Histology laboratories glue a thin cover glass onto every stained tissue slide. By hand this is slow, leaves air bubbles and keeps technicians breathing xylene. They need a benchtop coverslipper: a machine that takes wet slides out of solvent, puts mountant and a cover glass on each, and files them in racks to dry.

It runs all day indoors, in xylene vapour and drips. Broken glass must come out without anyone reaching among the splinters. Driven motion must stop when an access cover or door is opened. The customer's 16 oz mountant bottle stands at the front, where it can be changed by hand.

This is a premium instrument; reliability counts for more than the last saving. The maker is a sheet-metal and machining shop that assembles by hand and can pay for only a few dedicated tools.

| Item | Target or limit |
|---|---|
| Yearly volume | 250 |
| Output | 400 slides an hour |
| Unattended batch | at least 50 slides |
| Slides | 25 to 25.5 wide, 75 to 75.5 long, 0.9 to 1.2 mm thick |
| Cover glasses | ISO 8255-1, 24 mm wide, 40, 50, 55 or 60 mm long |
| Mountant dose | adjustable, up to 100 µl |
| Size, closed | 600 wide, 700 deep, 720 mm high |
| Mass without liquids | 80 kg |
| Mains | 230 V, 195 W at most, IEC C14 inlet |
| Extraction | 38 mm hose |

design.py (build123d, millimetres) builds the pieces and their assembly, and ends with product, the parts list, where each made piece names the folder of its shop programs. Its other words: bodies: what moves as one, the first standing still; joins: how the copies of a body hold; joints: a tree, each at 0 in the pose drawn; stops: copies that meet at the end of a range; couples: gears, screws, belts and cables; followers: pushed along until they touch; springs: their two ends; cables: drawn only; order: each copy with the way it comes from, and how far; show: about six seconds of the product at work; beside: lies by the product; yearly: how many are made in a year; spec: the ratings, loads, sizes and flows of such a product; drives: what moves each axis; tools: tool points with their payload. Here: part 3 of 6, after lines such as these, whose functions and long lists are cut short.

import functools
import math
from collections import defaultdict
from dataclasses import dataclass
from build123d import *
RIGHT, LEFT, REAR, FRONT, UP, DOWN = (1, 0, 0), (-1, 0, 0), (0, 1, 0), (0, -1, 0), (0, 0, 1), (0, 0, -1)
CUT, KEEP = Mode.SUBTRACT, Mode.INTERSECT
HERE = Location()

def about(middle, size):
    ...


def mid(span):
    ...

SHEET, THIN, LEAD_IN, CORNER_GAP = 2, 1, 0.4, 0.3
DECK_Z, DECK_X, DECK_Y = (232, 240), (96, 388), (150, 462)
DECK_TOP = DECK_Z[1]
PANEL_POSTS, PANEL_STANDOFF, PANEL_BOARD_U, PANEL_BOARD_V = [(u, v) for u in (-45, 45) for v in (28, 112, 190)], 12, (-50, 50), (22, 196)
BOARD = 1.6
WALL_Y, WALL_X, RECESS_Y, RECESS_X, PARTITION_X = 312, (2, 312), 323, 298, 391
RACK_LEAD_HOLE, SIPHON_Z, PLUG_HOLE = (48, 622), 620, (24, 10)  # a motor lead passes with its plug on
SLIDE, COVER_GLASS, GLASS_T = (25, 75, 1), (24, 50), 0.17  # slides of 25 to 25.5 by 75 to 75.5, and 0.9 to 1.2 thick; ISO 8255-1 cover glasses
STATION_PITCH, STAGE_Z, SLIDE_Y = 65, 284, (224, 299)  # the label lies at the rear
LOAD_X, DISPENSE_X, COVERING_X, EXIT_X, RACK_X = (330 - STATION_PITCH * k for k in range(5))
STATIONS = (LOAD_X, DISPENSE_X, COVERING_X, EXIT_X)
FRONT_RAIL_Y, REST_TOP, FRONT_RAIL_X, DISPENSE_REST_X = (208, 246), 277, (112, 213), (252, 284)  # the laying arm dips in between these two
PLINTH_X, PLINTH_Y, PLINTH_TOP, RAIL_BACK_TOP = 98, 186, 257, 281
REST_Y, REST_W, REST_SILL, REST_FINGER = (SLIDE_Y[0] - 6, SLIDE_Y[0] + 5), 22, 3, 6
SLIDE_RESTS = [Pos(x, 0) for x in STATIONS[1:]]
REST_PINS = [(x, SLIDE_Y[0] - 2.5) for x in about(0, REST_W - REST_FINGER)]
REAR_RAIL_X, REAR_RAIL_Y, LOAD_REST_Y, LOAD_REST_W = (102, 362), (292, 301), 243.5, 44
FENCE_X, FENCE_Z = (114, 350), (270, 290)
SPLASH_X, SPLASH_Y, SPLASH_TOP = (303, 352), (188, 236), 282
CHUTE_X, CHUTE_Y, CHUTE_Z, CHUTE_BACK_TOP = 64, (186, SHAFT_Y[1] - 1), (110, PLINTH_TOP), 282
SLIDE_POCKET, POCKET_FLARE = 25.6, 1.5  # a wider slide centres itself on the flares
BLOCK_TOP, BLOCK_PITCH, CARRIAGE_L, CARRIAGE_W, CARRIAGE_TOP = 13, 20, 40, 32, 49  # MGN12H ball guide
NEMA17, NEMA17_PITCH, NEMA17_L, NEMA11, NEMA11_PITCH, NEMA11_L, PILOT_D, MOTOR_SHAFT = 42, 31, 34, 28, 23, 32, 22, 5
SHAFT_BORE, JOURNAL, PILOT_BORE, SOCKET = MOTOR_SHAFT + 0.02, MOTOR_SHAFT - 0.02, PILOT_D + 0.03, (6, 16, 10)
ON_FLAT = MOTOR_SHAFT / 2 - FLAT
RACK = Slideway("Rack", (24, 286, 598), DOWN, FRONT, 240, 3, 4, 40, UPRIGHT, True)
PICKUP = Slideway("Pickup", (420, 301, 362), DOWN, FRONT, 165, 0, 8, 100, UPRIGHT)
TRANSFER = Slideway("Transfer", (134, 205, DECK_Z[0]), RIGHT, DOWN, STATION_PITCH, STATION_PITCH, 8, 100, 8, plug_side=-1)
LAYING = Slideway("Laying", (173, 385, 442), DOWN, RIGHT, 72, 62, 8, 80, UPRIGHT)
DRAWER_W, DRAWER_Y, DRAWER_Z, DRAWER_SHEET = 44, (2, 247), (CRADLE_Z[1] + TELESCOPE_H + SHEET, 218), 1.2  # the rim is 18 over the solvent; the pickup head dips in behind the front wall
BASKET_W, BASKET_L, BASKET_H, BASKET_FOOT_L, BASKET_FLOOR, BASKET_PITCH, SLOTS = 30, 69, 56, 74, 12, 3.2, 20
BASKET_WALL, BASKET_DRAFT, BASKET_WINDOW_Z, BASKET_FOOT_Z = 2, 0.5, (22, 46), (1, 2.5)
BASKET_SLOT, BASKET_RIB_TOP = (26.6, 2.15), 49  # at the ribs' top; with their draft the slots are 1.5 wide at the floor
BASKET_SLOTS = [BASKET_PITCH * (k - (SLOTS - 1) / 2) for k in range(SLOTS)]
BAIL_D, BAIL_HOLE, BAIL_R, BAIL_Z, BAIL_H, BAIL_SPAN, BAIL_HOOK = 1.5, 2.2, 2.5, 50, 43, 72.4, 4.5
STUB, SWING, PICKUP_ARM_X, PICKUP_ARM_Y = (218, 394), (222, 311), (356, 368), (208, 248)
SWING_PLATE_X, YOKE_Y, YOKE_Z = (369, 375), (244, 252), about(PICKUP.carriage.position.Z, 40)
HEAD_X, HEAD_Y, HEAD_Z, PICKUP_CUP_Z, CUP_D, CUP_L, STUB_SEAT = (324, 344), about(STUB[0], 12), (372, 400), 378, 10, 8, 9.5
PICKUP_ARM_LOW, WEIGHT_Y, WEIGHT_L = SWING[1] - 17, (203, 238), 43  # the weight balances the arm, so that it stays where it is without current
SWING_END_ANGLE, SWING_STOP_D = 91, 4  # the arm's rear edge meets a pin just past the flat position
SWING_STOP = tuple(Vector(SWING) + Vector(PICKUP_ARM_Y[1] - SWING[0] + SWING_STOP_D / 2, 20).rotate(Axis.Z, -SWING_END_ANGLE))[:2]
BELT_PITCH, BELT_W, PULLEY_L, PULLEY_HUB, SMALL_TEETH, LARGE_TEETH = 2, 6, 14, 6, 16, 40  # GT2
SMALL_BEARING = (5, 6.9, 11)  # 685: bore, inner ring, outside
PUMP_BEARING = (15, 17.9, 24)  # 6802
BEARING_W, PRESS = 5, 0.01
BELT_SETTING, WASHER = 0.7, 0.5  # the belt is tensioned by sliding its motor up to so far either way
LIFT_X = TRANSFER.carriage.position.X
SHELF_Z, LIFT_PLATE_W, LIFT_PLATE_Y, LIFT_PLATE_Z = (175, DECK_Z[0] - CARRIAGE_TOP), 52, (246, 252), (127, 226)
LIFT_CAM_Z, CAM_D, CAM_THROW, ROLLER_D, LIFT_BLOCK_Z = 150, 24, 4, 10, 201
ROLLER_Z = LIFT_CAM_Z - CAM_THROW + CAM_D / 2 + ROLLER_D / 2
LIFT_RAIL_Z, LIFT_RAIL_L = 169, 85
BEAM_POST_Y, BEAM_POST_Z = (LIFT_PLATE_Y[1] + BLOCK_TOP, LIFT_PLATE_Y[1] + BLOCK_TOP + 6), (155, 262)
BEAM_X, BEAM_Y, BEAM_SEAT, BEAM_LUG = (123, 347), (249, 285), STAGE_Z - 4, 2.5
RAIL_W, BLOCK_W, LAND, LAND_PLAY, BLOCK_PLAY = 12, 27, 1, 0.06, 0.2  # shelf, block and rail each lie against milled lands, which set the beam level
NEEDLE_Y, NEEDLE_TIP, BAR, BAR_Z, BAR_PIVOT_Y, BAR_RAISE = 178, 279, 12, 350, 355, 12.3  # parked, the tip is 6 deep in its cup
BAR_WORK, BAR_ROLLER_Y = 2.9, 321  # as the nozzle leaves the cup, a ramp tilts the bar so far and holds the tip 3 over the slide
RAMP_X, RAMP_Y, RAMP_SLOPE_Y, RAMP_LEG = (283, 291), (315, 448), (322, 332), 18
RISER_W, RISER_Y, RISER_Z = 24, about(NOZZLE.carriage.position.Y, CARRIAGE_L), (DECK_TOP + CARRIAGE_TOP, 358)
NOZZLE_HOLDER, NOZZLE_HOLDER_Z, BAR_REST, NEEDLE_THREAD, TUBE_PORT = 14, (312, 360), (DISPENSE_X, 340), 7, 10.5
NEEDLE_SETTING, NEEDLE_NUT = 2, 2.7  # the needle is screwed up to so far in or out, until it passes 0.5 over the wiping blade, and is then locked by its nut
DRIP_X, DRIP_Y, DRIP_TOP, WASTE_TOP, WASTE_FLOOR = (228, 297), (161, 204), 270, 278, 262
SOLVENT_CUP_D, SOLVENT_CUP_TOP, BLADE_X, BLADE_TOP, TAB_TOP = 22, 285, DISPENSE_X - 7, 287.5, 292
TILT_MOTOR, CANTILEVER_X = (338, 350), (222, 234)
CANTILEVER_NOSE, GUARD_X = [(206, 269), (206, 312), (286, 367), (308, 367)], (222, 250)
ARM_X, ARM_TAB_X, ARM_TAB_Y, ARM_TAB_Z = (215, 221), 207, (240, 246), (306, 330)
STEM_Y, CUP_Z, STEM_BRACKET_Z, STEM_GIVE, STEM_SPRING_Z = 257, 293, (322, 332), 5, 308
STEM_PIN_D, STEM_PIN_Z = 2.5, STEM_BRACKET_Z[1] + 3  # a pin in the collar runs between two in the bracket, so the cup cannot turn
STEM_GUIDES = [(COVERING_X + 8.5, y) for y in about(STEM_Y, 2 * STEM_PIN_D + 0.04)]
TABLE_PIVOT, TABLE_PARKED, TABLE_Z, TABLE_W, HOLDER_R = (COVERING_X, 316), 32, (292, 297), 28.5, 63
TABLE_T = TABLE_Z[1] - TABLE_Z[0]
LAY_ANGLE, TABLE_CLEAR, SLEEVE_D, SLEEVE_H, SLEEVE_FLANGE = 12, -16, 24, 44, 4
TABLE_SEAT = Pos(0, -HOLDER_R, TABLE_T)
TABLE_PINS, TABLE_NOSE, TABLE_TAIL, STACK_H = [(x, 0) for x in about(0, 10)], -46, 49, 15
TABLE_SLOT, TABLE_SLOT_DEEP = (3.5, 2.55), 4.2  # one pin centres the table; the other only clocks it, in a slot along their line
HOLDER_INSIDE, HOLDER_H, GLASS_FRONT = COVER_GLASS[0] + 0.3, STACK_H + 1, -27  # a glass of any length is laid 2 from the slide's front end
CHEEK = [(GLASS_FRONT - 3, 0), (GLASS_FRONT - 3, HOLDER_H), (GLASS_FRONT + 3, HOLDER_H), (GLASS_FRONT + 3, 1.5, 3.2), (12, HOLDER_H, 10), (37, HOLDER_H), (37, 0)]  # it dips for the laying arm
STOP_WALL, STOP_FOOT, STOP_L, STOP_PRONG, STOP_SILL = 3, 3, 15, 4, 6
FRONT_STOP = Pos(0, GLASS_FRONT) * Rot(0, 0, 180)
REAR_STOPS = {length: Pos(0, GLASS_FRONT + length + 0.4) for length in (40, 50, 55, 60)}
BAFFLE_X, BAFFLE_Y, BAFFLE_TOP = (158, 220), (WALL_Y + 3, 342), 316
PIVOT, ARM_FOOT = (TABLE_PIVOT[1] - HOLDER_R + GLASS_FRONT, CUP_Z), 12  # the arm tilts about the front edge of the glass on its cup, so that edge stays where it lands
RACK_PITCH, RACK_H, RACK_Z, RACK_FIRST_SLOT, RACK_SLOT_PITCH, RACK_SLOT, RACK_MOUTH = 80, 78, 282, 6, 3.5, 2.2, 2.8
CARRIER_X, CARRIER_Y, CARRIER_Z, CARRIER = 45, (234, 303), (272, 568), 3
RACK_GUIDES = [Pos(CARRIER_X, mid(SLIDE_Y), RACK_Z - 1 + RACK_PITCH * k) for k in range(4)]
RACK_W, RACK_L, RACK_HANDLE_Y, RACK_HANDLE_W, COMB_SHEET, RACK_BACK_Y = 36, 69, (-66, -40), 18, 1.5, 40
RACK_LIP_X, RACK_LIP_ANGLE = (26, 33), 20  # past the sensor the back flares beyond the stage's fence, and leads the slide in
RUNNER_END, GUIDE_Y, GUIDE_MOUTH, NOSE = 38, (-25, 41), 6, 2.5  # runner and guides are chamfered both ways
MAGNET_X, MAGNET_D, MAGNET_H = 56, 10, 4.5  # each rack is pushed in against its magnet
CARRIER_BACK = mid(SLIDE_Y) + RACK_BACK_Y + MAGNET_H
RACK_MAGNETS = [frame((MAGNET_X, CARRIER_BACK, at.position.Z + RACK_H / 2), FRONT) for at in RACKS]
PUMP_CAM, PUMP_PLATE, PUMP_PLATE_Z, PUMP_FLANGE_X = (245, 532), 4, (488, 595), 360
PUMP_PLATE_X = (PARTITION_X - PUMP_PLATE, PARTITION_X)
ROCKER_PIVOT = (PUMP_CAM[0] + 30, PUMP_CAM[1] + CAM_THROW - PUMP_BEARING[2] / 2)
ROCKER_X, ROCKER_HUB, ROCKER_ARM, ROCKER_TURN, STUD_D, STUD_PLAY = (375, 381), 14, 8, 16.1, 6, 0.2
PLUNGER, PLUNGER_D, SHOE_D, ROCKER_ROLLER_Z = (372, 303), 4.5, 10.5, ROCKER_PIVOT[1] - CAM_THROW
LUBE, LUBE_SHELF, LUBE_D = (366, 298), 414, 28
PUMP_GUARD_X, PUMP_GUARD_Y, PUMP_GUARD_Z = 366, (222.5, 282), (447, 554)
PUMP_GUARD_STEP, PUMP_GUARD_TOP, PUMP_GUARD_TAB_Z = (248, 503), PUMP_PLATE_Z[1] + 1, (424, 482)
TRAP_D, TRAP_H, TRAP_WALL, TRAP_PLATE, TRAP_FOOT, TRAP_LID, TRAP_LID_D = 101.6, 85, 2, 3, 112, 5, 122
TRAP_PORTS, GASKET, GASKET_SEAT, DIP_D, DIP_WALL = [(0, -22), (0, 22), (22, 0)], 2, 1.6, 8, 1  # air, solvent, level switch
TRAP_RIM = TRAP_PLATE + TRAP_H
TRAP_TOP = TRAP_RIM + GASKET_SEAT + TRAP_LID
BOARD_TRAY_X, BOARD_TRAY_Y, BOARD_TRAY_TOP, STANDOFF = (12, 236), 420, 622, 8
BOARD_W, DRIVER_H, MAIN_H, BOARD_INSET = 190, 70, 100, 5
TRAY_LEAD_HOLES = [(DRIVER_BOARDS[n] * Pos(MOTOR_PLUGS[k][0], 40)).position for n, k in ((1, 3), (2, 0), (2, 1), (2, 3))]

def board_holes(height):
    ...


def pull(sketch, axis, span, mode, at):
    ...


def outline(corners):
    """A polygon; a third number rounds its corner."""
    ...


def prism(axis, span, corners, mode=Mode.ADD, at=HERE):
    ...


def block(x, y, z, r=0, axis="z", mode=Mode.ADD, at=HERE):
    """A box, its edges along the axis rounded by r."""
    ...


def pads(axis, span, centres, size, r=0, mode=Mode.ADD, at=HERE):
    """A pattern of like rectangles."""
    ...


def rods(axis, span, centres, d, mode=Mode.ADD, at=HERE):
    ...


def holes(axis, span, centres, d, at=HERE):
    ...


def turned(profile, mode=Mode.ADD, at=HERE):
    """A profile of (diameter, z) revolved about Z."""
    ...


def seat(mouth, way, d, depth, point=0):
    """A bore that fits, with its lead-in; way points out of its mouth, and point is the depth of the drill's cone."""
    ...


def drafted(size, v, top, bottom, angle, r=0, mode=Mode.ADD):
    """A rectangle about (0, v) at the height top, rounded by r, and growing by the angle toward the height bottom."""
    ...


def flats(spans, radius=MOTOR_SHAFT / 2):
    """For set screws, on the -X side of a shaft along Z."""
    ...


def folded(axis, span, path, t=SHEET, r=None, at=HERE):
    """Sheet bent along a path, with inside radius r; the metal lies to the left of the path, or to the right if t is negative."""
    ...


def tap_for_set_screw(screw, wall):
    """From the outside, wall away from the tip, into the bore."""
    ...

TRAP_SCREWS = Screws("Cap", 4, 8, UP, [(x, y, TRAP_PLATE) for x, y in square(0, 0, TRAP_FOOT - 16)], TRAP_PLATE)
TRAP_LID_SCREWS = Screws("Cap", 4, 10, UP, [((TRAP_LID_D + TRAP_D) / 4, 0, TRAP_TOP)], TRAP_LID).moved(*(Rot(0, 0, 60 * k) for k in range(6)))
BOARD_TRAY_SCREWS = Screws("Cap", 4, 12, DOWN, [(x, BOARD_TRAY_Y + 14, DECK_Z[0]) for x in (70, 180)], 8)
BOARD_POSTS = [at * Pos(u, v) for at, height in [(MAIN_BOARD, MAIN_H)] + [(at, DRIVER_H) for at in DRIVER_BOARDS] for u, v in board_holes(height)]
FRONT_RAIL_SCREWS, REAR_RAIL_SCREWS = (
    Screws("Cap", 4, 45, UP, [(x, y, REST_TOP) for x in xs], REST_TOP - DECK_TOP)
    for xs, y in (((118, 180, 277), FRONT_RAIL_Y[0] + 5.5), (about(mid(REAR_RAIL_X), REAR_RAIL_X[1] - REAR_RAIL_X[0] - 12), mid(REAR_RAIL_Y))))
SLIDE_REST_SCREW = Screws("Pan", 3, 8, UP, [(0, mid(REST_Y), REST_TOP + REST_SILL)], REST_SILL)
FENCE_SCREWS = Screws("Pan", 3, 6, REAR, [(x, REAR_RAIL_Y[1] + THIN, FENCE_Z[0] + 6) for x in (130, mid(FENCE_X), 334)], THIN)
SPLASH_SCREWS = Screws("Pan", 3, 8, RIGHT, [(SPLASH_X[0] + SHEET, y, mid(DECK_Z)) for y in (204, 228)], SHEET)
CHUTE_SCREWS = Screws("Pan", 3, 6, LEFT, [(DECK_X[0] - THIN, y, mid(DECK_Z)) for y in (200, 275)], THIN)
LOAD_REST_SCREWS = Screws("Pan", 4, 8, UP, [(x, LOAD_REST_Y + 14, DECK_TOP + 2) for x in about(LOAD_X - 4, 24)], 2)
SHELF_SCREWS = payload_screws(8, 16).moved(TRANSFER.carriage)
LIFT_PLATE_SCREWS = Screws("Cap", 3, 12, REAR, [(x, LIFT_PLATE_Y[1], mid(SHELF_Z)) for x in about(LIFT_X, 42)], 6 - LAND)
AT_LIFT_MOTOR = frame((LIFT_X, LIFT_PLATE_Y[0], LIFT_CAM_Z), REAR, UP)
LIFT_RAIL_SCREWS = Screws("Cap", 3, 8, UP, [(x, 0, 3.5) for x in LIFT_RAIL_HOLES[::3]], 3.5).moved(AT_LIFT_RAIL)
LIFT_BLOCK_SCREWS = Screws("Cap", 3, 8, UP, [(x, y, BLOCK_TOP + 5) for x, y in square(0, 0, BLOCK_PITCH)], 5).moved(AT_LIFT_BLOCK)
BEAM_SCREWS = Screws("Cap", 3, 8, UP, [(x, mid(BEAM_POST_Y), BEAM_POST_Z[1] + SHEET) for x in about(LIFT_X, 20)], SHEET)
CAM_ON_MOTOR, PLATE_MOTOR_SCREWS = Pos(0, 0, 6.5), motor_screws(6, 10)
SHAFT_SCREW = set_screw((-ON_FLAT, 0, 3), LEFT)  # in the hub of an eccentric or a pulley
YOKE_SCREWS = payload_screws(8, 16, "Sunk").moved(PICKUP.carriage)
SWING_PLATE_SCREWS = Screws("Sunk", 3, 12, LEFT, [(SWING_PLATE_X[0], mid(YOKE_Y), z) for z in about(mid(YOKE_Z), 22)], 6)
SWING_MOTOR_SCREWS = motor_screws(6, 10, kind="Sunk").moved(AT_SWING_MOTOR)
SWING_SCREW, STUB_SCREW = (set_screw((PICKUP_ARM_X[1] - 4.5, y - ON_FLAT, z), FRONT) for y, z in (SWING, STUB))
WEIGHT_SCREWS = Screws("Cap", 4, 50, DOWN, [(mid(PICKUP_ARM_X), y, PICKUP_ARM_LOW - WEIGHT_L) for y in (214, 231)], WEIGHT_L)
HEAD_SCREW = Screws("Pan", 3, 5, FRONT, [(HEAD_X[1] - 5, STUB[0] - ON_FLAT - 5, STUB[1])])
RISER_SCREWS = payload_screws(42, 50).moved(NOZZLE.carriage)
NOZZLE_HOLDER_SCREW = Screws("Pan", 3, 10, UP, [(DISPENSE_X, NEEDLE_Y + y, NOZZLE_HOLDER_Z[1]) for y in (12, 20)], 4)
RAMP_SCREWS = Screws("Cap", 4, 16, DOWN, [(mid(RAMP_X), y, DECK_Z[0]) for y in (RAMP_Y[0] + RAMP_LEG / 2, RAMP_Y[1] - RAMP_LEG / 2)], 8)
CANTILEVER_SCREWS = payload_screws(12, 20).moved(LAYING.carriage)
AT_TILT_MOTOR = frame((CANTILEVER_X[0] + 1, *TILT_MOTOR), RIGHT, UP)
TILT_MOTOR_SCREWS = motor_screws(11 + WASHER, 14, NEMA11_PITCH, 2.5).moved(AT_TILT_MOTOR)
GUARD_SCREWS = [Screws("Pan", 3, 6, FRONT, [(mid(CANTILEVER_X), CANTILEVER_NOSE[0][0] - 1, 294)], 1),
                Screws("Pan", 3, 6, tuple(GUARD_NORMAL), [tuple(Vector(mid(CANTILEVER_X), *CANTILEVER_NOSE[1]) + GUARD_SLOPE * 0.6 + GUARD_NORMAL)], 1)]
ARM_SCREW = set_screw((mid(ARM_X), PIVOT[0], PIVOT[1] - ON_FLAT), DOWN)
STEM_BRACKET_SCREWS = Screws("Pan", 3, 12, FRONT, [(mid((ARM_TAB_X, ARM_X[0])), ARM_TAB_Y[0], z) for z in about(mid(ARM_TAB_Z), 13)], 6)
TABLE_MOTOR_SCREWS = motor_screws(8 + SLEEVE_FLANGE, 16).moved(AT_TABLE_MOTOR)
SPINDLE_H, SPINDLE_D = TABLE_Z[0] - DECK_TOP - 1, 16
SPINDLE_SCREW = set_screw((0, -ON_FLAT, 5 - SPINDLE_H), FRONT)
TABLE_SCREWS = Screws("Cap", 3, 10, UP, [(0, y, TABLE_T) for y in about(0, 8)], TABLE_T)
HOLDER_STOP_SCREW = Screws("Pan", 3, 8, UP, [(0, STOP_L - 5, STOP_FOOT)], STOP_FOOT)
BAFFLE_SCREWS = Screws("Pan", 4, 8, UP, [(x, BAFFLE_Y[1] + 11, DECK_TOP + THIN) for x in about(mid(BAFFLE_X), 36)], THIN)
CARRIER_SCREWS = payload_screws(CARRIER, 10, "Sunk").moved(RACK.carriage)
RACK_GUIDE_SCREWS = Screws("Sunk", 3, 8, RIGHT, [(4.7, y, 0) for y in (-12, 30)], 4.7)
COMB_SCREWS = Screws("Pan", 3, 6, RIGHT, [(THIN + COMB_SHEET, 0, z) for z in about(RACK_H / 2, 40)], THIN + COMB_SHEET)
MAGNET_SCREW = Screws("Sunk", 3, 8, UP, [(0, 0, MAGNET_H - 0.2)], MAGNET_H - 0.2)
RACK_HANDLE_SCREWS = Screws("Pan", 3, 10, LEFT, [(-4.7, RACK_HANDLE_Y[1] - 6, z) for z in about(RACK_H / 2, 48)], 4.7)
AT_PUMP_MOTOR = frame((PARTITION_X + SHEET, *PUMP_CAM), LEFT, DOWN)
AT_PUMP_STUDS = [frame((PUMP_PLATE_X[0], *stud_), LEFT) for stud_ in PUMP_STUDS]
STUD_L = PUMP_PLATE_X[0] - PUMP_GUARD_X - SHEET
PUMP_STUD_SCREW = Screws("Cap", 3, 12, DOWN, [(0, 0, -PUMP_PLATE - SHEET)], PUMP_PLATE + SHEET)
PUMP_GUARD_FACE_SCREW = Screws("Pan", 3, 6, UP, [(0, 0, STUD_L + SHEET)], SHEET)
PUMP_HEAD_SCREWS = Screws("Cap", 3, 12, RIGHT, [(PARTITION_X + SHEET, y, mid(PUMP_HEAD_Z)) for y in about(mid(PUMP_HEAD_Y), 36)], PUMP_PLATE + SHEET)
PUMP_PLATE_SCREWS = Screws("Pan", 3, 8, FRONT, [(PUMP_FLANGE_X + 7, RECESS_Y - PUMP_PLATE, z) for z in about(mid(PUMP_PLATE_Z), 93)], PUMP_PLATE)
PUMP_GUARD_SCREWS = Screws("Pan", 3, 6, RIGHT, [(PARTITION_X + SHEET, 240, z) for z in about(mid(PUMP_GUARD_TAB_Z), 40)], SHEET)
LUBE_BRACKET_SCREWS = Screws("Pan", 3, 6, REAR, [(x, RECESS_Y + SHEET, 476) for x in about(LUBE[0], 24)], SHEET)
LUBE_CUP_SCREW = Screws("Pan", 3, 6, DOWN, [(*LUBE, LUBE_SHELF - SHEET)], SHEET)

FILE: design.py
def basket_room():
    """The slots and the room between them, as the mould's core forms them."""
    with BuildPart() as room:
        length = BASKET_SLOTS[-1] - BASKET_SLOTS[0] + BASKET_SLOT[1]
        drafted((BASKET_SLOT[0], length), 0, BASKET_RIB_TOP, BASKET_H, -BASKET_DRAFT)
        drafted((SLIDE[0] - 3, length), 0, BASKET_RIB_TOP, BASKET_FLOOR - BASKET_WALL, -BASKET_DRAFT)
        for y in BASKET_SLOTS:
            drafted(BASKET_SLOT, y, BASKET_RIB_TOP, BASKET_FLOOR, -BASKET_DRAFT)
    return room.part


def basket_foot_room():
    with BuildPart() as room:
        drafted((BASKET_W - 3, BASKET_L - 3), 0, BASKET_FLOOR - BASKET_WALL, 0, BASKET_DRAFT, 1)
    return room.part


def basket_window(side):
    with BuildPart() as window:
        block(sorted((side * SLIDE_POCKET / 2, side * 50)), about(0, SLOTS * BASKET_PITCH - 3.2), BASKET_WINDOW_Z, 1, "x")
    return window.part


@functools.cache
def basket_moulding():
    with BuildPart() as basket:
        foot, (parting, top) = (DRAWER_W - 2 * DRAWER_SHEET - 0.8, BASKET_FOOT_L), BASKET_FOOT_Z
        drafted((BASKET_W, BASKET_L), 0, BASKET_H, parting, BASKET_DRAFT, 2)
        pads("z", BASKET_FOOT_Z, [(0, 0)], foot, 3)
        fillet(basket.faces().filter_by(Plane.XY).sort_by(Axis.Z)[1].inner_wires()[0].edges(), BASKET_WALL / 2)
        drafted(foot, 0, parting, 0, -45, 3)
        add([basket_room(), basket_foot_room(), basket_window(-1), basket_window(1)], mode=CUT)
    return basket.part


def make_basket():
    with BuildPart() as basket:
        add(basket_moulding())
        holes("y", about(0, BASKET_FOOT_L), [(0, BAIL_Z)], BAIL_HOLE)
    return basket.part


def make_bail():
    """The basket's wire handle, drawn upright; its hooks spring into the end walls."""
    with BuildPart() as bail:
        half = BAIL_SPAN / 2
        with BuildLine(Plane.YZ) as path:
            FilletPolyline((BAIL_HOOK - half, 0), (-half, 0), (-half, BAIL_H), (half, BAIL_H), (half, 0), (half - BAIL_HOOK, 0), radius=BAIL_R)
        with BuildSketch(Plane.XZ.offset(half - BAIL_HOOK)):
            Circle(BAIL_D / 2)
        sweep(path=path.wire())
    return bail.part


# ======== Pickup
def make_pickup_yoke():
    with BuildPart() as yoke:
        block((SWING_PLATE_X[1], PICKUP.origin[0] + CARRIAGE_W / 2), YOKE_Y, YOKE_Z)
        YOKE_SCREWS.clear()
        SWING_PLATE_SCREWS.tap()
    return yoke.part


def make_swing_plate():
    """Stands beside the arm, and carries its motor and its stop."""
    with BuildPart() as plate:
        (y0, y1), (z0, z1), (front, rear), top = (SWING[0] - NEMA17 / 2, YOKE_Y[1] + 1), about(SWING[1], NEMA17), about(SWING[0], 20), HEAD_Z[1] - 2
        lobe, low = SWING_STOP[0] - 7, SWING_STOP[1] - 6
        prism("x", SWING_PLATE_X, [(y0, z0, 2), (lobe, z0, 7), (lobe, low, 3), (y1, low, 3), (y1, z1, 2), (rear, z1 + 20, 20), (rear, top, 2), (front, top, 2), (front, z1 + 10, 10), (y0, z1, 2)])
        seat((SWING_PLATE_X[1], *SWING), RIGHT, PILOT_BORE, 6)  # NEMA 17 pilot
        holes("x", SWING_PLATE_X, [SWING_STOP], SWING_STOP_D - 0.02)
        SWING_MOTOR_SCREWS.clear()
        SWING_PLATE_SCREWS.clear()
    return plate.part


def make_pickup_arm():
    with BuildPart() as arm:
        (x0, x1), (y0, y1), low, top = PICKUP_ARM_X, PICKUP_ARM_Y, PICKUP_ARM_LOW, STUB[1] + 9
        prism("x", PICKUP_ARM_X, [(y0, low, 2), (y1, low, 2), (y1, 345, 20), (2 * STUB[0] - y0, top, 7), (y0, top, 7)])
        seat((x0, *STUB), LEFT, SHAFT_BORE, x1 - x0)
        seat((x1, *SWING), RIGHT, SHAFT_BORE, x1 - x0)
        holes("x", (x0, x0 + 3), [SWING], 9)
        holes("x", PICKUP_ARM_X, [(SWING[0], SWING[1] + 21)], 9)
        for screw_, (y, _) in ((SWING_SCREW, SWING), (STUB_SCREW, STUB)):
            tap_for_set_screw(screw_, y - ON_FLAT - y0)
        WEIGHT_SCREWS.tap()
    return arm.part


def make_counterweight():
    with BuildPart() as weight:
        block(PICKUP_ARM_X, WEIGHT_Y, (PICKUP_ARM_LOW - WEIGHT_L, PICKUP_ARM_LOW))
        WEIGHT_SCREWS.clear()
    return weight.part


def make_pickup_stub():
    with BuildPart() as stub:
        d, c, shoulder = JOURNAL, 0.3, PICKUP_ARM_X[0] - HEAD_X[1] + STUB_SEAT
        end = shoulder + PICKUP_ARM_X[1] - PICKUP_ARM_X[0] - 1
        turned([(0, 1), (d - 2 * c, 1), (d, 1 + c), (d, STUB_SEAT), (8, STUB_SEAT), (8, shoulder), (d, shoulder), (d, end - c), (d - 2 * c, end), (0, end)])
        flats([(0, STUB_SEAT - 2), (shoulder + 4, end)])
    return stub.part


def make_pickup_head():
    with BuildPart() as head:
        (x0, x1), (z0, z1) = HEAD_X, HEAD_Z
        prism("y", HEAD_Y, [(x0, z0, 2), (2 * LOAD_X - x0, z0, 2), (2 * LOAD_X - x0, z1 - 12, 3.5), (x1, z1 - 12, 1), (x1, z1, 1), (x0, z1, 1)])
        seat((x1, *STUB), RIGHT, SHAFT_BORE, STUB_SEAT, 1.5)
        holes("z", (z1 - 5, z1), [(LOAD_X, STUB[0])], 3)
        holes("z", (PICKUP_CUP_Z - 1.5, z1), [(LOAD_X, STUB[0])], 2.2)
        holes("y", (STUB[0] + 1.6, HEAD_Y[1]), [(LOAD_X, PICKUP_CUP_Z)], 3)
        holes("y", (STUB[0] + 1, HEAD_Y[1]), [(LOAD_X, PICKUP_CUP_Z)], 1.5)
        tap_for_set_screw(HEAD_SCREW, STUB[0] - ON_FLAT - HEAD_Y[0])
    return head.part


# ======== Stage and walking beam
def slide_pockets(span, floor, top):
    """One at each station; their sides flare, to centre the slide."""
    for x in STATIONS:
        (x0, x1), (w0, w1) = about(x, SLIDE_POCKET), about(x, SLIDE_POCKET + 2 * POCKET_FLARE)
        prism("y", span, [(x0, floor), (x1, floor), (w1, top), (w0, top)], CUT)


def make_front_rail():
    """One block under three stations; each slide rest butts against its raised back."""
    with BuildPart() as rail:
        (y0, y1), right = FRONT_RAIL_Y, DISPENSE_REST_X[1]
        prism("z", (DECK_TOP, PLINTH_TOP), [(PLINTH_X, PLINTH_Y, 3), (FRONT_RAIL_X[1] + 8, PLINTH_Y, 3), (FRONT_RAIL_X[1] + 8, y0, 6.5), (right, y0), (right, y1), (PLINTH_X, y1, 3)])
        for span in (FRONT_RAIL_X, DISPENSE_REST_X):
            block(span, FRONT_RAIL_Y, (PLINTH_TOP, REST_TOP))
            block(span, (REST_Y[1], y1), (REST_TOP, RAIL_BACK_TOP))
        FRONT_RAIL_SCREWS.clear()
        SLIDE_REST_SCREW.moved(*SLIDE_RESTS).tap()
    return rail.part


def make_slide_rest():
    """Two fingers bear the slide's front end, and a pin in each stops it."""
    with BuildPart() as rest:
        block(about(0, REST_W), REST_Y, (REST_TOP, STAGE_Z))
        block(about(0, REST_W - 2 * REST_FINGER), REST_Y, (REST_TOP + REST_SILL, STAGE_Z), mode=CUT)
        holes("z", (REST_TOP, STAGE_Z), REST_PINS, 2.48)
        SLIDE_REST_SCREW.clear()
    return rest.part


def make_load_rest():
    with BuildPart() as rest:
        folded("x", about(LOAD_X - 4, LOAD_REST_W), [(LOAD_REST_Y, RAIL_BACK_TOP), (LOAD_REST_Y, DECK_TOP), (LOAD_REST_Y + 21, DECK_TOP)])
        block(about(LOAD_X, SLIDE[0]), (LOAD_REST_Y, LOAD_REST_Y + SHEET), (REST_TOP, STAGE_Z))
        LOAD_REST_SCREWS.clear()
    return rest.part


def make_splash_guard():
    """Stands round the well that the wet slide rises through; what it catches drips back into the drawer."""
    with BuildPart() as guard:
        (x0, x1), (y0, y1) = SPLASH_X, SPLASH_Y
        folded("z", (DECK_Z[0] - 1, SPLASH_TOP), [(x0, y1), (x0, y0), (x1, y0)])
        SPLASH_SCREWS.clear()
    return guard.part


def make_debris_chute():
    """Lines the rack lift's well, and leads broken glass past the transfer motor to the debris tray."""
    with BuildPart() as chute:
        x, (y0, y1) = DECK_X[0], CHUTE_Y
        folded("z", CHUTE_Z, [(x, y0), (x, y1), (CHUTE_X, y1)], THIN, 4)
        block((CHUTE_X, x - 6), (y1 - THIN, y1), (CHUTE_Z[1], CHUTE_BACK_TOP))
        block((x - THIN, x), (FRONT_RAIL_Y[1], REAR_RAIL_Y[0]), (DECK_TOP, CHUTE_Z[1] + 5), 3, "x", CUT)  # splinters are brushed off the deck here
        CHUTE_SCREWS.clear()
    return chute.part


def make_rear_rail():
    with BuildPart() as rail:
        (x0, x1), ledge, top, (left, right), arch = REAR_RAIL_X, 12, STAGE_Z + 2, about(TABLE_PIVOT[0], NEMA17 + 10), DECK_TOP + 14  # it bridges the spindle sleeve's flange
        prism("y", REAR_RAIL_Y, [(x0, DECK_TOP), (left, DECK_TOP), (left, arch, 7), (right, arch, 7), (right, DECK_TOP), (x1, DECK_TOP),
                                 (x1, REST_TOP), (x1 - ledge, REST_TOP), (x1 - ledge, top), (x0 + ledge, top), (x0 + ledge, REST_TOP), (x0, REST_TOP)])
        slide_pockets(REAR_RAIL_Y, STAGE_Z, top)
        REAR_RAIL_SCREWS.clear()
        FENCE_SCREWS.tap(REAR_RAIL_Y[1] - REAR_RAIL_Y[0])
    return rail.part


def make_rear_fence():
    """Keeps the slides from creeping rearward, and covers the gap between the rear rail and the wall."""
    with BuildPart() as fence:
        y, (low, top) = REAR_RAIL_Y[1], FENCE_Z
        folded("x", FENCE_X, [(WALL_Y - 1, top), (y, top), (y, low)], THIN)
        block(about(TABLE_PIVOT[0], SLEEVE_D), (y + 5, WALL_Y + 10), (top - THIN, top), 3, mode=CUT)
        FENCE_SCREWS.clear()
    return fence.part


def make_lift_shelf():
    with BuildPart() as shelf:
        block(about(LIFT_X, LIFT_PLATE_W), (TRANSFER.origin[1] - CARRIAGE_W / 2, LIFT_PLATE_Y[0] + LAND), SHELF_Z, 2)
        SHELF_SCREWS.clear()
        LIFT_PLATE_SCREWS.tap()
    return shelf.part


def make_lift_plate():
    with BuildPart() as plate:
        block(about(LIFT_X, LIFT_PLATE_W), LIFT_PLATE_Y, LIFT_PLATE_Z, 3, "y")
        (y0, y1), lands = LIFT_PLATE_Y, about(LIFT_BLOCK_Z + 3, 34)
        block(about(LIFT_X, LIFT_PLATE_W), (y0, y0 + LAND), about(mid(SHELF_Z), SHELF_Z[1] - SHELF_Z[0] + LAND_PLAY), mode=CUT)
        block(about(LIFT_X, LIFT_PLATE_W), (y1, y1 + LAND), lands)
        block(about(LIFT_X, BLOCK_W + BLOCK_PLAY), (y1, y1 + LAND), lands, mode=CUT)
        seat((LIFT_X, y0, LIFT_CAM_Z), FRONT, PILOT_BORE, 6)
        PLATE_MOTOR_SCREWS.moved(AT_LIFT_MOTOR).clear()
        LIFT_BLOCK_SCREWS.clear(1)
        LIFT_PLATE_SCREWS.clear()
    return plate.part


def make_beam_post():
    with BuildPart() as post:
        block(about(LIFT_X, 30), BEAM_POST_Y, BEAM_POST_Z, 1, "y")
        face, lands = (BEAM_POST_Y[0] - LAND, BEAM_POST_Y[0]), (LIFT_RAIL_Z + 1, LIFT_RAIL_Z + LIFT_RAIL_L)
        block(about(LIFT_X, 30), face, lands)
        block(about(LIFT_X, RAIL_W + LAND_PLAY), face, lands, mode=CUT)
        holes("y", BEAM_POST_Y, [(LIFT_X, ROLLER_Z)], 3)
        LIFT_RAIL_SCREWS.tap(6)
        BEAM_SCREWS.tap()
    return post.part


def make_walking_beam():
    with BuildPart() as beam:
        (y0, y1), floor, top = BEAM_Y, BEAM_POST_Z[1], BEAM_SEAT + BEAM_LUG
        folded("x", BEAM_X, [(y0, top), (y0, floor), (y1, floor), (y1, top)])
        slide_pockets(BEAM_Y, BEAM_SEAT, top)
        pads("y", BEAM_Y, [(x + STATION_PITCH / 2, top) for x in STATIONS[1:]], (STATION_PITCH - SLIDE_POCKET - 6, 21), 2, CUT)  # the tilt belt dips in between two stations
        BEAM_SCREWS.clear()
    return beam.part


# ======== Nozzle
def make_nozzle_riser():
    with BuildPart() as riser:
        under, turn = BAR_Z - BAR / 2, math.radians(BAR_RAISE)
        tail = round(BAR_Z - BAR / 2 * math.cos(turn) - (RISER_Y[1] - BAR_PIVOT_Y) * math.sin(turn), 1)
        block(about(DISPENSE_X, RISER_W), RISER_Y, RISER_Z, 2)
        block(about(DISPENSE_X, BAR + 0.3), RISER_Y, (tail, RISER_Z[1]), mode=CUT)  # the bar's tail stops on this floor
        holes("z", (under - 10, tail), [BAR_REST], 3.98)
        holes("x", about(DISPENSE_X, RISER_W), [(BAR_PIVOT_Y, BAR_Z)], 3.98)
        RISER_SCREWS.clear(BAR_Z - RISER_Z[0] - RISER_SCREWS.grip)
    return riser.part


def make_nozzle_bar():
    with BuildPart() as bar:
        block(about(DISPENSE_X, BAR), (NEEDLE_Y + NOZZLE_HOLDER / 2, RISER_Y[1]), about(BAR_Z, BAR))
        holes("x", about(DISPENSE_X, BAR), [(BAR_PIVOT_Y, BAR_Z)], 4.03)
        holes("x", about(DISPENSE_X, BAR), [(BAR_ROLLER_Y, BAR_Z)], 4.98)
        NOZZLE_HOLDER_SCREW.tap()
    return bar.part


def make_nozzle_ramp():
    """The bar's roller runs on its top edge, and drops at the front end, so that the needle dips into its cup."""
    with BuildPart() as ramp:
        (y0, y1), under_roller = RAMP_Y, BAR_Z - SMALL_BEARING[2] / 2
        low, high = under_roller - 0.2, under_roller + round((BAR_PIVOT_Y - BAR_ROLLER_Y) * math.sin(math.radians(BAR_WORK)), 2)
        prism("x", RAMP_X, [(y0, DECK_TOP), (y0 + RAMP_LEG, DECK_TOP), (y0 + RAMP_LEG, low - 20, 10), (y1 - RAMP_LEG, low - 20, 10), (y1 - RAMP_LEG, DECK_TOP), (y1, DECK_TOP),
                            (y1, high), (RAMP_SLOPE_Y[1], high, 20), (RAMP_SLOPE_Y[0], low, 10), (y0, low)])
        RAMP_SCREWS.tap()
    return ramp.part


def make_nozzle_holder():
    with BuildPart() as holder:
        (y0, y1), (z0, z1) = about(NEEDLE_Y, NOZZLE_HOLDER), NOZZLE_HOLDER_Z
        prism("x", about(DISPENSE_X, NOZZLE_HOLDER), [(y0, z0), (y1, z0), (y1, BAR_Z + BAR / 2), (y1 + 18, BAR_Z + BAR / 2), (y1 + 18, z1), (y0, z1)])
        centre = [(DISPENSE_X, NEEDLE_Y)]
        holes("z", NOZZLE_HOLDER_Z, centre, 3.5)  # the mountant's way from the tube's port to the needle's
        holes("z", (z0, z0 + NEEDLE_THREAD + NEEDLE_SETTING + 3), centre, 5)
        holes("z", (z1 - TUBE_PORT, z1), centre, 8)
        NOZZLE_HOLDER_SCREW.clear()
    return holder.part


def make_drip_tray():
    with BuildPart() as tray:
        (x0, x1), (y0, y1) = DRIP_X, DRIP_Y
        folded("x", (x0 + THIN, x1 - THIN), [(y0, DRIP_TOP), (y0, DECK_TOP), (y1, DECK_TOP), (y1, DRIP_TOP)], THIN)
    return tray.part


def make_drip_tray_end():
    with BuildPart() as end:
        (y0, y1), r = DRIP_Y, 2 * THIN
        prism("x", (0, THIN), [(y0, DRIP_TOP), (y0, DECK_TOP, r), (y1, DECK_TOP, r), (y1, DRIP_TOP)])
    return end.part


def make_waste_tray():
    """Seats the solvent cup; behind that the needle passes over the open well, for priming, and over the blade, which wipes its drop off."""
    with BuildPart() as tray:
        (x0, x1), (y0, y1), wall, floor = (DRIP_X[0] + 2.2, DRIP_X[1] - 2.2), (DRIP_Y[0] + 2.2, DRIP_Y[1] - 2.2), 2, DECK_TOP + THIN
        (left, right), behind = about(DISPENSE_X, SOLVENT_CUP_D + 2 * wall), NEEDLE_Y + SOLVENT_CUP_D / 2 + wall
        block((x0, x1), (y0, y1), (floor, WASTE_TOP), 4)
        well = [(x0 + wall, y0 + wall), (left, y0 + wall), (left, behind, 12), (right, behind, 12), (right, y0 + wall), (x1 - wall, y0 + wall), (x1 - wall, y1 - wall), (x0 + wall, y1 - wall)]
        prism("z", (WASTE_FLOOR, WASTE_TOP), [c if len(c) > 2 else (*c, 3.2) for c in well], CUT)
        holes("z", (floor + wall, WASTE_TOP), [(DISPENSE_X, NEEDLE_Y)], SOLVENT_CUP_D + 0.4)
        block((BLADE_X, x1 - 6), (y1 - 1.5, y1), (WASTE_TOP, BLADE_TOP))
        block((x1 - 21, x1 - 6), (y1 - 1.5, y1), (WASTE_TOP, TAB_TOP))
    return tray.part


def make_solvent_cup():
    with BuildPart() as cup:
        d, top = SOLVENT_CUP_D, SOLVENT_CUP_TOP - DECK_TOP - 3
        turned([(0, 0), (d - 1, 0), (d, 0.5), (d, top - 6), (d + 6, top - 6), (d + 6, top - 0.5), (d + 5, top), (d - 4, top), (d - 4, 9), (0, 9)])
    return cup.part


# ======== Laying arm and holder table
def make_cantilever():
    with BuildPart() as plate:
        (front, low), knee, crown, _ = CANTILEVER_NOSE
        back, under = LAYING.origin[1] + CARRIAGE_W / 2, LAYING.carriage.position.Z - CARRIAGE_L / 2
        prism("x", CANTILEVER_X, [(front, low, 4), (PIVOT[0] + 12, low, 8), (PIVOT[0] + 12, 296, 10), (262, under, 20), (back, under, 3), (back, crown[1], 3), (*crown, 1), (*knee, 1)])
        seat((CANTILEVER_X[0], *PIVOT), LEFT, SMALL_BEARING[2] + 0.02, 2 * BEARING_W)  # both outer rings slide in, up to a shoulder
        holes("x", CANTILEVER_X, [PIVOT], SMALL_BEARING[2] - 1.5)
        pads("z", (-2, 0), [(4, 0)], (NEMA11 + 14, NEMA11 + 6), 4.5, CUT, AT_TILT_MOTOR)
        holes("z", (0, TILT_MOTOR_SCREWS.grip), [(0, 0)], PILOT_D + 1.5, AT_TILT_MOTOR)  # NEMA 11 pilot and screws, with room to tension the belt
        TILT_MOTOR_SCREWS.cut([(TILT_MOTOR_SCREWS.d + 2 * BELT_SETTING, z) for z in (0, -TILT_MOTOR_SCREWS.grip)])
        CANTILEVER_SCREWS.clear()
        for screws in GUARD_SCREWS:
            screws.tap()
    return plate.part


def make_belt_guard():
    with BuildPart() as guard:
        folded("x", GUARD_X, CANTILEVER_NOSE, THIN)
        for screws in GUARD_SCREWS:
            screws.clear()
    return guard.part


def make_tilt_shaft():
    with BuildPart() as shaft:
        d, c, collar = JOURNAL, 0.3, ARM_X[1] - ARM_X[0]
        end = CANTILEVER_X[1] + 0.5 + PULLEY_L - ARM_X[0]
        turned([(0, 0), (d - 2 * c, 0), (d, c), (d, collar), (6.5, collar), (6.5, collar + 1), (d, collar + 1), (d, end - c), (d - 2 * c, end), (1.6, end), (0, end - 1.4)])  # with its centre hole
        flats([(0, collar - 0.8), (end - PULLEY_L + 0.5, end)])
    return shaft.part


def make_laying_arm():
    with BuildPart() as arm:
        (y, z), top = PIVOT, ARM_TAB_Z[1]
        prism("x", ARM_X, [(y - 16, z - ARM_FOOT, 4), (y + 7, z - ARM_FOOT, 4), (y + 7, ARM_TAB_Z[0], 5), (ARM_TAB_Y[1], ARM_TAB_Z[0]), (ARM_TAB_Y[1], top), (ARM_TAB_Y[0] - 5, top, 6), (y - 16, 311, 8)])
        block((ARM_TAB_X, ARM_X[0]), ARM_TAB_Y, ARM_TAB_Z)
        seat((ARM_X[0], y, z), LEFT, SHAFT_BORE, 6)
        STEM_BRACKET_SCREWS.clear()
        tap_for_set_screw(ARM_SCREW, ARM_FOOT - ON_FLAT)
    return arm.part


def make_stem_bracket():
    with BuildPart() as bracket:
        y0, right = ARM_TAB_Y[1], ARM_X[0] - 0.5
        prism("z", STEM_BRACKET_Z, [(right, y0), (right, STEM_Y - 2), (right - 3, STEM_Y + 1, 3.5), (right - 3, STEM_Y + 6, 2), (COVERING_X - 6, STEM_Y + 6, 5), (COVERING_X - 6, y0, 3)])
        block((ARM_TAB_X, right), (y0, y0 + 6), (ARM_TAB_Z[0], STEM_BRACKET_Z[0]))
        seat((COVERING_X, STEM_Y, STEM_BRACKET_Z[1]), UP, 5.1, 10)
        holes("z", (STEM_BRACKET_Z[1] - 4, STEM_BRACKET_Z[1]), STEM_GUIDES, STEM_PIN_D - 0.02)
        STEM_BRACKET_SCREWS.tap()
    return bracket.part


def make_stem():
    """Hollow; z = 0 is the lip of its cup."""
    with BuildPart() as stem:
        seat_z, stop, top = STEM_SPRING_Z - CUP_Z, STEM_BRACKET_Z[0] - STEM_GIVE - CUP_Z, STEM_BRACKET_Z[1] - CUP_Z + 7
        turned([(2.4, 3), (4, 3), (4, 6), (9.5, 6), (9.5, seat_z), (6, seat_z), (6, stop), (5.03, stop), (5.03, top - 0.4), (4.4, top), (2.4, top)])
    return stem.part


def make_stem_collar():
    """Stop and hose nipple, bonded tight onto the stem."""
    with BuildPart() as collar:
        turned([(5.6, 0), (9, 0), (10, 0.5), (10, 15.5), (9, 16), (4.5, 16), (4.5, 23.5), (3.9, 24), (2.4, 24), (2.4, 8.8), (5.08, 8), (5.08, 0.3)])
        holes("x", (0, 5), [(0, STEM_PIN_Z - STEM_BRACKET_Z[1])], STEM_PIN_D - 0.02)
    return collar.part

def make_holder_spindle():
    with BuildPart() as spindle:
        d, low = SPINDLE_D, -SPINDLE_H
        turned([(SHAFT_BORE + 2 * LEAD_IN, low), (d - 1, low), (d, low + 0.5), (d, -0.5), (d - 1, 0), (0, 0), (0, low + 12), (SHAFT_BORE, low + 12), (SHAFT_BORE, low + LEAD_IN)])
        TABLE_SCREWS.tap()
        holes("z", (-4.5, 0), TABLE_PINS, 2.48)
        tap_for_set_screw(SPINDLE_SCREW, d / 2 - ON_FLAT)
    return spindle.part


def make_spindle_sleeve():  # takes a push on the table off the motor's shaft
    with BuildPart() as sleeve:
        pads("z", (DECK_TOP, DECK_TOP + SLEEVE_FLANGE), [TABLE_PIVOT], (NEMA17, NEMA17), 4)
        rods("z", (DECK_TOP, DECK_TOP + SLEEVE_H), [TABLE_PIVOT], SLEEVE_D)
        seat((*TABLE_PIVOT, DECK_TOP), DOWN, SPINDLE_D + 0.08, SLEEVE_H)
        holes("y", (TABLE_PIVOT[1] - SLEEVE_D / 2, TABLE_PIVOT[1]), [(TABLE_PIVOT[0], TABLE_Z[0] + SPINDLE_SCREW.heads[0][2])], 3.4)  # for the key of the spindle's set screw
        TABLE_MOTOR_SCREWS.clear()
    return sleeve.part


def make_holder_table():
    """Swings the cover glasses under the cup. They lie in a low cradle between two cheeks and two stops; the rear stop has a hole for each length of glass."""
    with BuildPart() as table:
        half, inner, nose, tail = TABLE_W / 2, HOLDER_INSIDE / 2, TABLE_NOSE - HOLDER_R, TABLE_TAIL - HOLDER_R
        prism("z", (0, TABLE_T), [(-9, 9, 8.9), (-half, tail, 10), (-half, nose, 12), (half, nose, 12), (half, tail, 10), (9, 9, 8.9)])
        for span in ((-half, -inner), (inner, half)):
            prism("x", span, CHEEK, at=TABLE_SEAT)
        holes("z", (0, TABLE_T), TABLE_PINS[:1], 2.52)
        pads("z", (0, TABLE_SLOT_DEEP), TABLE_PINS[1:], TABLE_SLOT, 1, CUT)
        TABLE_SCREWS.clear()
        HOLDER_STOP_SCREW.moved(*(TABLE_SEAT * at for at in (FRONT_STOP, *REAR_STOPS.values()))).tap(TABLE_T)
    return table.part


def make_holder_stop():
    """Its face, at y = 0, squares the stack; tweezers reach the glasses between its prongs."""
    with BuildPart() as stop:
        width = about(0, HOLDER_INSIDE - 0.3)
        prism("z", (0, STOP_FOOT), [(width[0], 0), (width[1], 0), (width[1], STOP_L, 9), (width[0], STOP_L, 9)])
        block(width, (0, STOP_WALL), (0, HOLDER_H))
        block((width[0] + STOP_PRONG, width[1] - STOP_PRONG), (0, STOP_WALL), (STOP_SILL, HOLDER_H), mode=CUT)
        HOLDER_STOP_SCREW.clear()
    return stop.part


def make_table_baffle():
    """Closes the wall's opening behind the table's spindle, and keeps splinters from the laying lift and the boards."""
    with BuildPart() as baffle:
        (x0, x1), (y0, y1), bend = BAFFLE_X, BAFFLE_Y, 2 * THIN
        folded("z", (DECK_TOP + 10, BAFFLE_TOP), [(x1, y0), (x1, y1), (x0, y1), (x0, y0)], THIN)
        folded("x", (x0 + bend + 1, x1 - bend - 1), [(y1 - THIN, DECK_TOP + 20), (y1 - THIN, DECK_TOP), (y1 + 18, DECK_TOP)], THIN)
        BAFFLE_SCREWS.clear()
    return baffle.part


# ======== Racks
def make_rack_carrier():
    with BuildPart() as carrier:
        (y0, y1), left = CARRIER_Y, RACK.origin[0] - CARRIAGE_W / 2
        block((CARRIER_X - CARRIER, CARRIER_X), (y0 + 2 * CARRIER, y1), CARRIER_Z)
        folded("z", (RACK.carriage.position.Z - CARRIAGE_L / 2, CARRIER_Z[1]), [(left, y0), (CARRIER_X, y0), (CARRIER_X, y0 + 20)], CARRIER, 2.4)
        magnets = (RACK_MAGNETS[0].position.Z - 12, RACK_MAGNETS[-1].position.Z + 12)
        folded("z", magnets, [(CARRIER_X, y1 - 20), (CARRIER_X, CARRIER_BACK), (MAGNET_X + MAGNET_D / 2 + 0.5, CARRIER_BACK)], CARRIER, 2.4)
        MAGNET_SCREW.moved(*RACK_MAGNETS).tap(CARRIER)
        CARRIER_SCREWS.clear()
        RACK_GUIDE_SCREWS.moved(*RACK_GUIDES).tap(CARRIER)
    return carrier.part


def nosed(half, y0, y1):
    """A strip in (y, z) whose end at y1 is chamfered."""
    run = math.copysign(1.5 * NOSE, y1 - y0)
    return [(y0, -half), (y1 - run, -half), (y1, NOSE - half), (y1, half - NOSE), (y1 - run, half), (y0, half)]


def make_rack_guide():
    with BuildPart() as guide:
        (y0, y1), groove, top, bevel = GUIDE_Y, 2.9, 4.7, 1.3
        prism("x", (0, groove), nosed(7, y1, y0 + GUIDE_MOUTH))
        prism("x", (groove, top), nosed(10, y1, y0))
        prism("z", about(0, 20), [(groove, y0), (groove + bevel, y0), (groove, y0 + bevel)], CUT)
        RACK_GUIDE_SCREWS.clear()
    return guide.part


def make_rack_comb():
    with BuildPart() as comb:
        half = RACK_L / 2
        folded("z", (0, RACK_H), [(RACK_W, half), (THIN, half), (THIN, -half), (RACK_W, -half)], COMB_SHEET)
        side = [(7, RACK_SLOT / 2, 0.5), (RACK_W - 3, RACK_SLOT / 2), (RACK_W, RACK_MOUTH / 2)]
        with BuildSketch() as slots:
            with Locations([(0, RACK_FIRST_SLOT + RACK_SLOT_PITCH * k) for k in range(SLOTS)]):
                add(outline(side + [(x, -z, *r) for x, z, *r in side[::-1]]))
        pull(slots.sketch, "y", (-half, half), CUT, HERE)
        COMB_SCREWS.clear()
    return comb.part


def make_rack_back():
    """Keeps the slides in at the rear; the magnet holds it, and the sensor finds it."""
    with BuildPart() as back_:
        root, tip = RACK_LIP_X
        flare = (tip - root) * math.tan(math.radians(RACK_LIP_ANGLE))
        folded("z", (0, RACK_H), [(0, -12), (0, RACK_BACK_Y), (root, RACK_BACK_Y), (tip, RACK_BACK_Y + flare)], -THIN)
        COMB_SCREWS.clear()
    return back_.part


def make_rack_runner():
    with BuildPart() as runner:
        z0, z1, front, tongue, bevel = 6, RACK_H - 6.3, RACK_HANDLE_Y[1] - 12, (-4.7, -2.4), 0.8
        middle = Pos(0, 0, mid((z0, z1)))
        prism("x", tongue, nosed((z1 - z0) / 2, front, RUNNER_END), at=middle)
        prism("x", (tongue[1], 0), nosed((z1 - z0) / 2 - 3.5, front, RUNNER_END - 2 * GUIDE_MOUTH), at=middle)
        for x, inward in zip(tongue, (bevel, -bevel)):
            prism("z", (z0, z1), [(x, RUNNER_END), (x + inward, RUNNER_END), (x, RUNNER_END - bevel)], CUT)
        COMB_SCREWS.tap(4.7)
        RACK_HANDLE_SCREWS.clear()
    return runner.part


def make_rack_handle():
    with BuildPart() as handle:
        (y0, y1), (z0, z1) = RACK_HANDLE_Y, (3, RACK_H - 3)
        prism("x", (0, RACK_HANDLE_W), [(y0, z0, 8), (y1, z0, 2), (y1, z1, 2), (y0, z1, 8)])
        block((4, RACK_HANDLE_W), (y0 + 3, y1 - 11), (z0 + 8, z1 - 8), 5, "x", CUT)
        RACK_HANDLE_SCREWS.tap()
    return handle.part


# ======== Mountant pump
def make_pump_plate():
    """Fills the corner between the partition and the rear wall, and keeps motor, rocker and head in their places."""
    with BuildPart() as plate:
        folded("z", PUMP_PLATE_Z, [(PARTITION_X, PUMP_GUARD_Y[0] + SHEET + 0.5), (PARTITION_X, RECESS_Y), (PUMP_FLANGE_X, RECESS_Y)], PUMP_PLATE)
        holes("x", PUMP_PLATE_X, [PUMP_CAM], 15)
        for screws in (PLATE_MOTOR_SCREWS.moved(AT_PUMP_MOTOR), PUMP_HEAD_SCREWS, PUMP_STUD_SCREW.moved(*AT_PUMP_STUDS), PUMP_PLATE_SCREWS):
            screws.clear()
    return plate.part


def make_pump_eccentric():
    """Carries a ball bearing, whose outer ring rolls on the rocker."""
    with BuildPart() as cam:
        journal = [(-CAM_THROW, 0)]
        rods("z", (0, 5.5), [(0, 0)], 14)
        rods("z", (5.5, 6.5), journal, PUMP_BEARING[1] - 0.4)  # the shoulder touches the inner ring only
        rods("z", (6.5, 6.5 + BEARING_W), journal, PUMP_BEARING[0] - 0.04)
        seat((0, 0, 0), DOWN, SHAFT_BORE, 6.5 + BEARING_W)
        tap_for_set_screw(SHAFT_SCREW, 7 - ON_FLAT)
    return cam.part


def make_pump_stud():
    with BuildPart() as stud_:
        d, c, shoulder = STUD_D - 0.02, 0.3, PUMP_PLATE_X[0] - ROCKER_X[1] - STUD_PLAY
        turned([(0, 0), (12 - 2 * c, 0), (12, c), (12, shoulder), (d, shoulder), (d, STUD_L - c), (d - 2 * c, STUD_L), (0, STUD_L)])
        PUMP_STUD_SCREW.tap()
        PUMP_GUARD_FACE_SCREW.tap()
    return stud_.part


def make_pump_rocker():
    """Turns greased on its stud. The plunger stands on a ball bearing at its rear end, and so takes no side load."""
    with BuildPart() as rocker:
        (y, z), roller, tip, outer = ROCKER_PIVOT, [(PLUNGER[1], ROCKER_ROLLER_Z)], PUMP_CAM[0] - 9, PUMP_GUARD_X + SHEET + STUD_PLAY
        near, far = about(PLUNGER[0], BEARING_W)
        prism("x", ROCKER_X, [(tip, z, 1), (tip, z - ROCKER_ARM, 3), (y, z - 11, 20), (PLUNGER[1] + 10, z - 14, 9), (PLUNGER[1] + 10, z + 5, 9), (y - 9, z + 8, 4), (y - 9, z, 3.5)])
        rods("x", (outer, ROCKER_X[0]), [ROCKER_PIVOT], ROCKER_HUB)
        rods("x", (far, ROCKER_X[0]), roller, PUMP_BEARING[1] - 0.4)  # the shoulder touches the inner ring only
        rods("x", (near, far), roller, PUMP_BEARING[0] - 0.04)
        seat((outer, y, z), LEFT, STUD_D + 0.02, ROCKER_X[1] - outer)
    return rocker.part


def make_plunger_shoe():
    with BuildPart() as shoe:
        bore = PLUNGER_D + 0.03
        turned([(0, 0), (SHOE_D - 1, 0), (SHOE_D, 0.5), (SHOE_D, 3), (7, 3), (7, 9.5), (6, 10), (bore + 0.6, 10), (bore, 9.7), (bore, 3.2), (0, 3.2)])
    return shoe.part


def make_pump_guard():
    """Shuts eccentric and rocker in against the pump plate, up to the head, and keeps the rocker on its stud."""
    with BuildPart() as guard:
        left, (front, back), (low, top), (step_y, step_z), (tab_low, tab_top), bend = PUMP_GUARD_X, PUMP_GUARD_Y, PUMP_GUARD_Z, PUMP_GUARD_STEP, PUMP_GUARD_TAB_Z, 2 * SHEET
        folded("z", PUMP_GUARD_Z, [(left, front + 10), (left, front), (PARTITION_X - bend - 1, front)])
        prism("x", (left, left + SHEET), [(front + bend, low), (step_y, low, 2), (step_y, step_z, 2), (back, step_z, 3), (back, top, 3), (front + bend, top)])
        block((left + bend, PARTITION_X - CORNER_GAP), (front, front + SHEET), (tab_top + 1, PUMP_GUARD_TOP), 1, "y")
        folded("z", (low, tab_top), [(PARTITION_X - 10, front), (PARTITION_X, front), (PARTITION_X, front + 10)])
        prism("x", (PARTITION_X - SHEET, PARTITION_X), [(front + bend, tab_low, 4), (step_y + 2, tab_low, 8), (step_y + 2, tab_top, 2), (front + bend, tab_top)])
        PUMP_GUARD_SCREWS.clinch()
        PUMP_GUARD_FACE_SCREW.moved(*AT_PUMP_STUDS).clear()
    return guard.part


def make_bottle_bracket():
    with BuildPart() as bracket:
        folded("x", about(LUBE[0], 44), [(LUBE[1] - 16, LUBE_SHELF - SHEET), (RECESS_Y, LUBE_SHELF - SHEET), (RECESS_Y, 486)])
        LUBE_BRACKET_SCREWS.clinch()
        LUBE_CUP_SCREW.clear()
    return bracket.part


def make_bottle_cup():
    with BuildPart() as cup:
        d, top = LUBE_D + 6, 28
        turned([(3, 0), (d - 1, 0), (d, 0.5), (d, top - 0.5), (d - 1, top), (LUBE_D + 2, top), (LUBE_D + 1, top - 0.5), (LUBE_D + 1, 5), (3, 5)])
    return cup.part


# ======== Overflow trap and electrics
def make_trap_tube():
    with BuildPart() as tube:
        span = (TRAP_PLATE, TRAP_RIM)
        rods("z", span, [(0, 0)], TRAP_D)
        holes("z", span, [(0, 0)], TRAP_D - 2 * TRAP_WALL)
    return tube.part


def make_trap_foot():
    with BuildPart() as foot:
        pads("z", (0, TRAP_PLATE), [(0, 0)], (TRAP_FOOT, TRAP_FOOT), 6)
        TRAP_SCREWS.clear()
    return foot.part


def make_trap_flange():
    """Stands a little above the tube's rim, and so makes the gasket's seat."""
    with BuildPart() as flange:
        span = (TRAP_TOP - 2 * TRAP_LID, TRAP_TOP - TRAP_LID)
        rods("z", span, [(0, 0)], TRAP_LID_D)
        holes("z", span, [(0, 0)], TRAP_D + 0.1)
        TRAP_LID_SCREWS.tap(TRAP_LID)
    return flange.part


def make_trap_lid():
    with BuildPart() as lid:
        top = (TRAP_TOP - TRAP_LID, TRAP_TOP)
        rods("z", top, [(0, 0)], TRAP_LID_D)
        holes("z", top, TRAP_PORTS, 5)
        TRAP_LID_SCREWS.clear()
    return lid.part


def make_dip_tube():
    """Reaches from the lid to the trap's floor, so that air pressure drives the solvent back to the drawer."""
    with BuildPart() as tube:
        span = (TRAP_PLATE + 3, TRAP_TOP - TRAP_LID)
        rods("z", span, [(0, 0)], DIP_D)
        holes("z", span, [(0, 0)], DIP_D - 2 * DIP_WALL)
    return tube.part


def make_board_tray():
    with BuildPart() as tray:
        (x0, x1), y, bend = BOARD_TRAY_X, BOARD_TRAY_Y, 2 * SHEET
        folded("z", (DECK_TOP + bend + 2, BOARD_TRAY_TOP), [(x0, y + 14), (x0, y), (x1, y), (x1, y + 14)])
        folded("x", (x0 + bend + 1, x1 - bend - 1), [(y, DECK_TOP + 15), (y, DECK_TOP), (y + 22, DECK_TOP)])
        holes("y", (y, y + SHEET), [(at.position.X, at.position.Z) for at in BOARD_POSTS], 4.2)
        pads("y", (y, y + SHEET), [(at.X, at.Z) for at in TRAY_LEAD_HOLES], PLUG_HOLE, 4.9, CUT)
        BOARD_TRAY_SCREWS.clinch()
    return tray.part


def circuit_board(height):
    with BuildPart() as board:
        pads("z", (0, BOARD), [(0, 0)], (BOARD_W, height))
        holes("z", (0, BOARD), board_holes(height), 3.2)
    return board.part


def make_main_board():
    return circuit_board(MAIN_H)


def make_driver_board():
    return circuit_board(DRIVER_H)


def make_panel_board():
    with BuildPart() as board:
        block(PANEL_BOARD_U, PANEL_BOARD_V, (0, BOARD))
        holes("z", (0, BOARD), PANEL_POSTS, 3.2)
    return board.part


def coil(outer, wire, length):  # drawn as its envelope
    with BuildPart() as spring:
        turned([(outer - 2 * wire, 0), (outer, 0), (outer, length), (outer - 2 * wire, length)])
    return spring.part


STEM_SPRING = (7.5, 0.5, STEM_BRACKET_Z[0] - STEM_SPRING_Z)  # outside, wire, fitted length
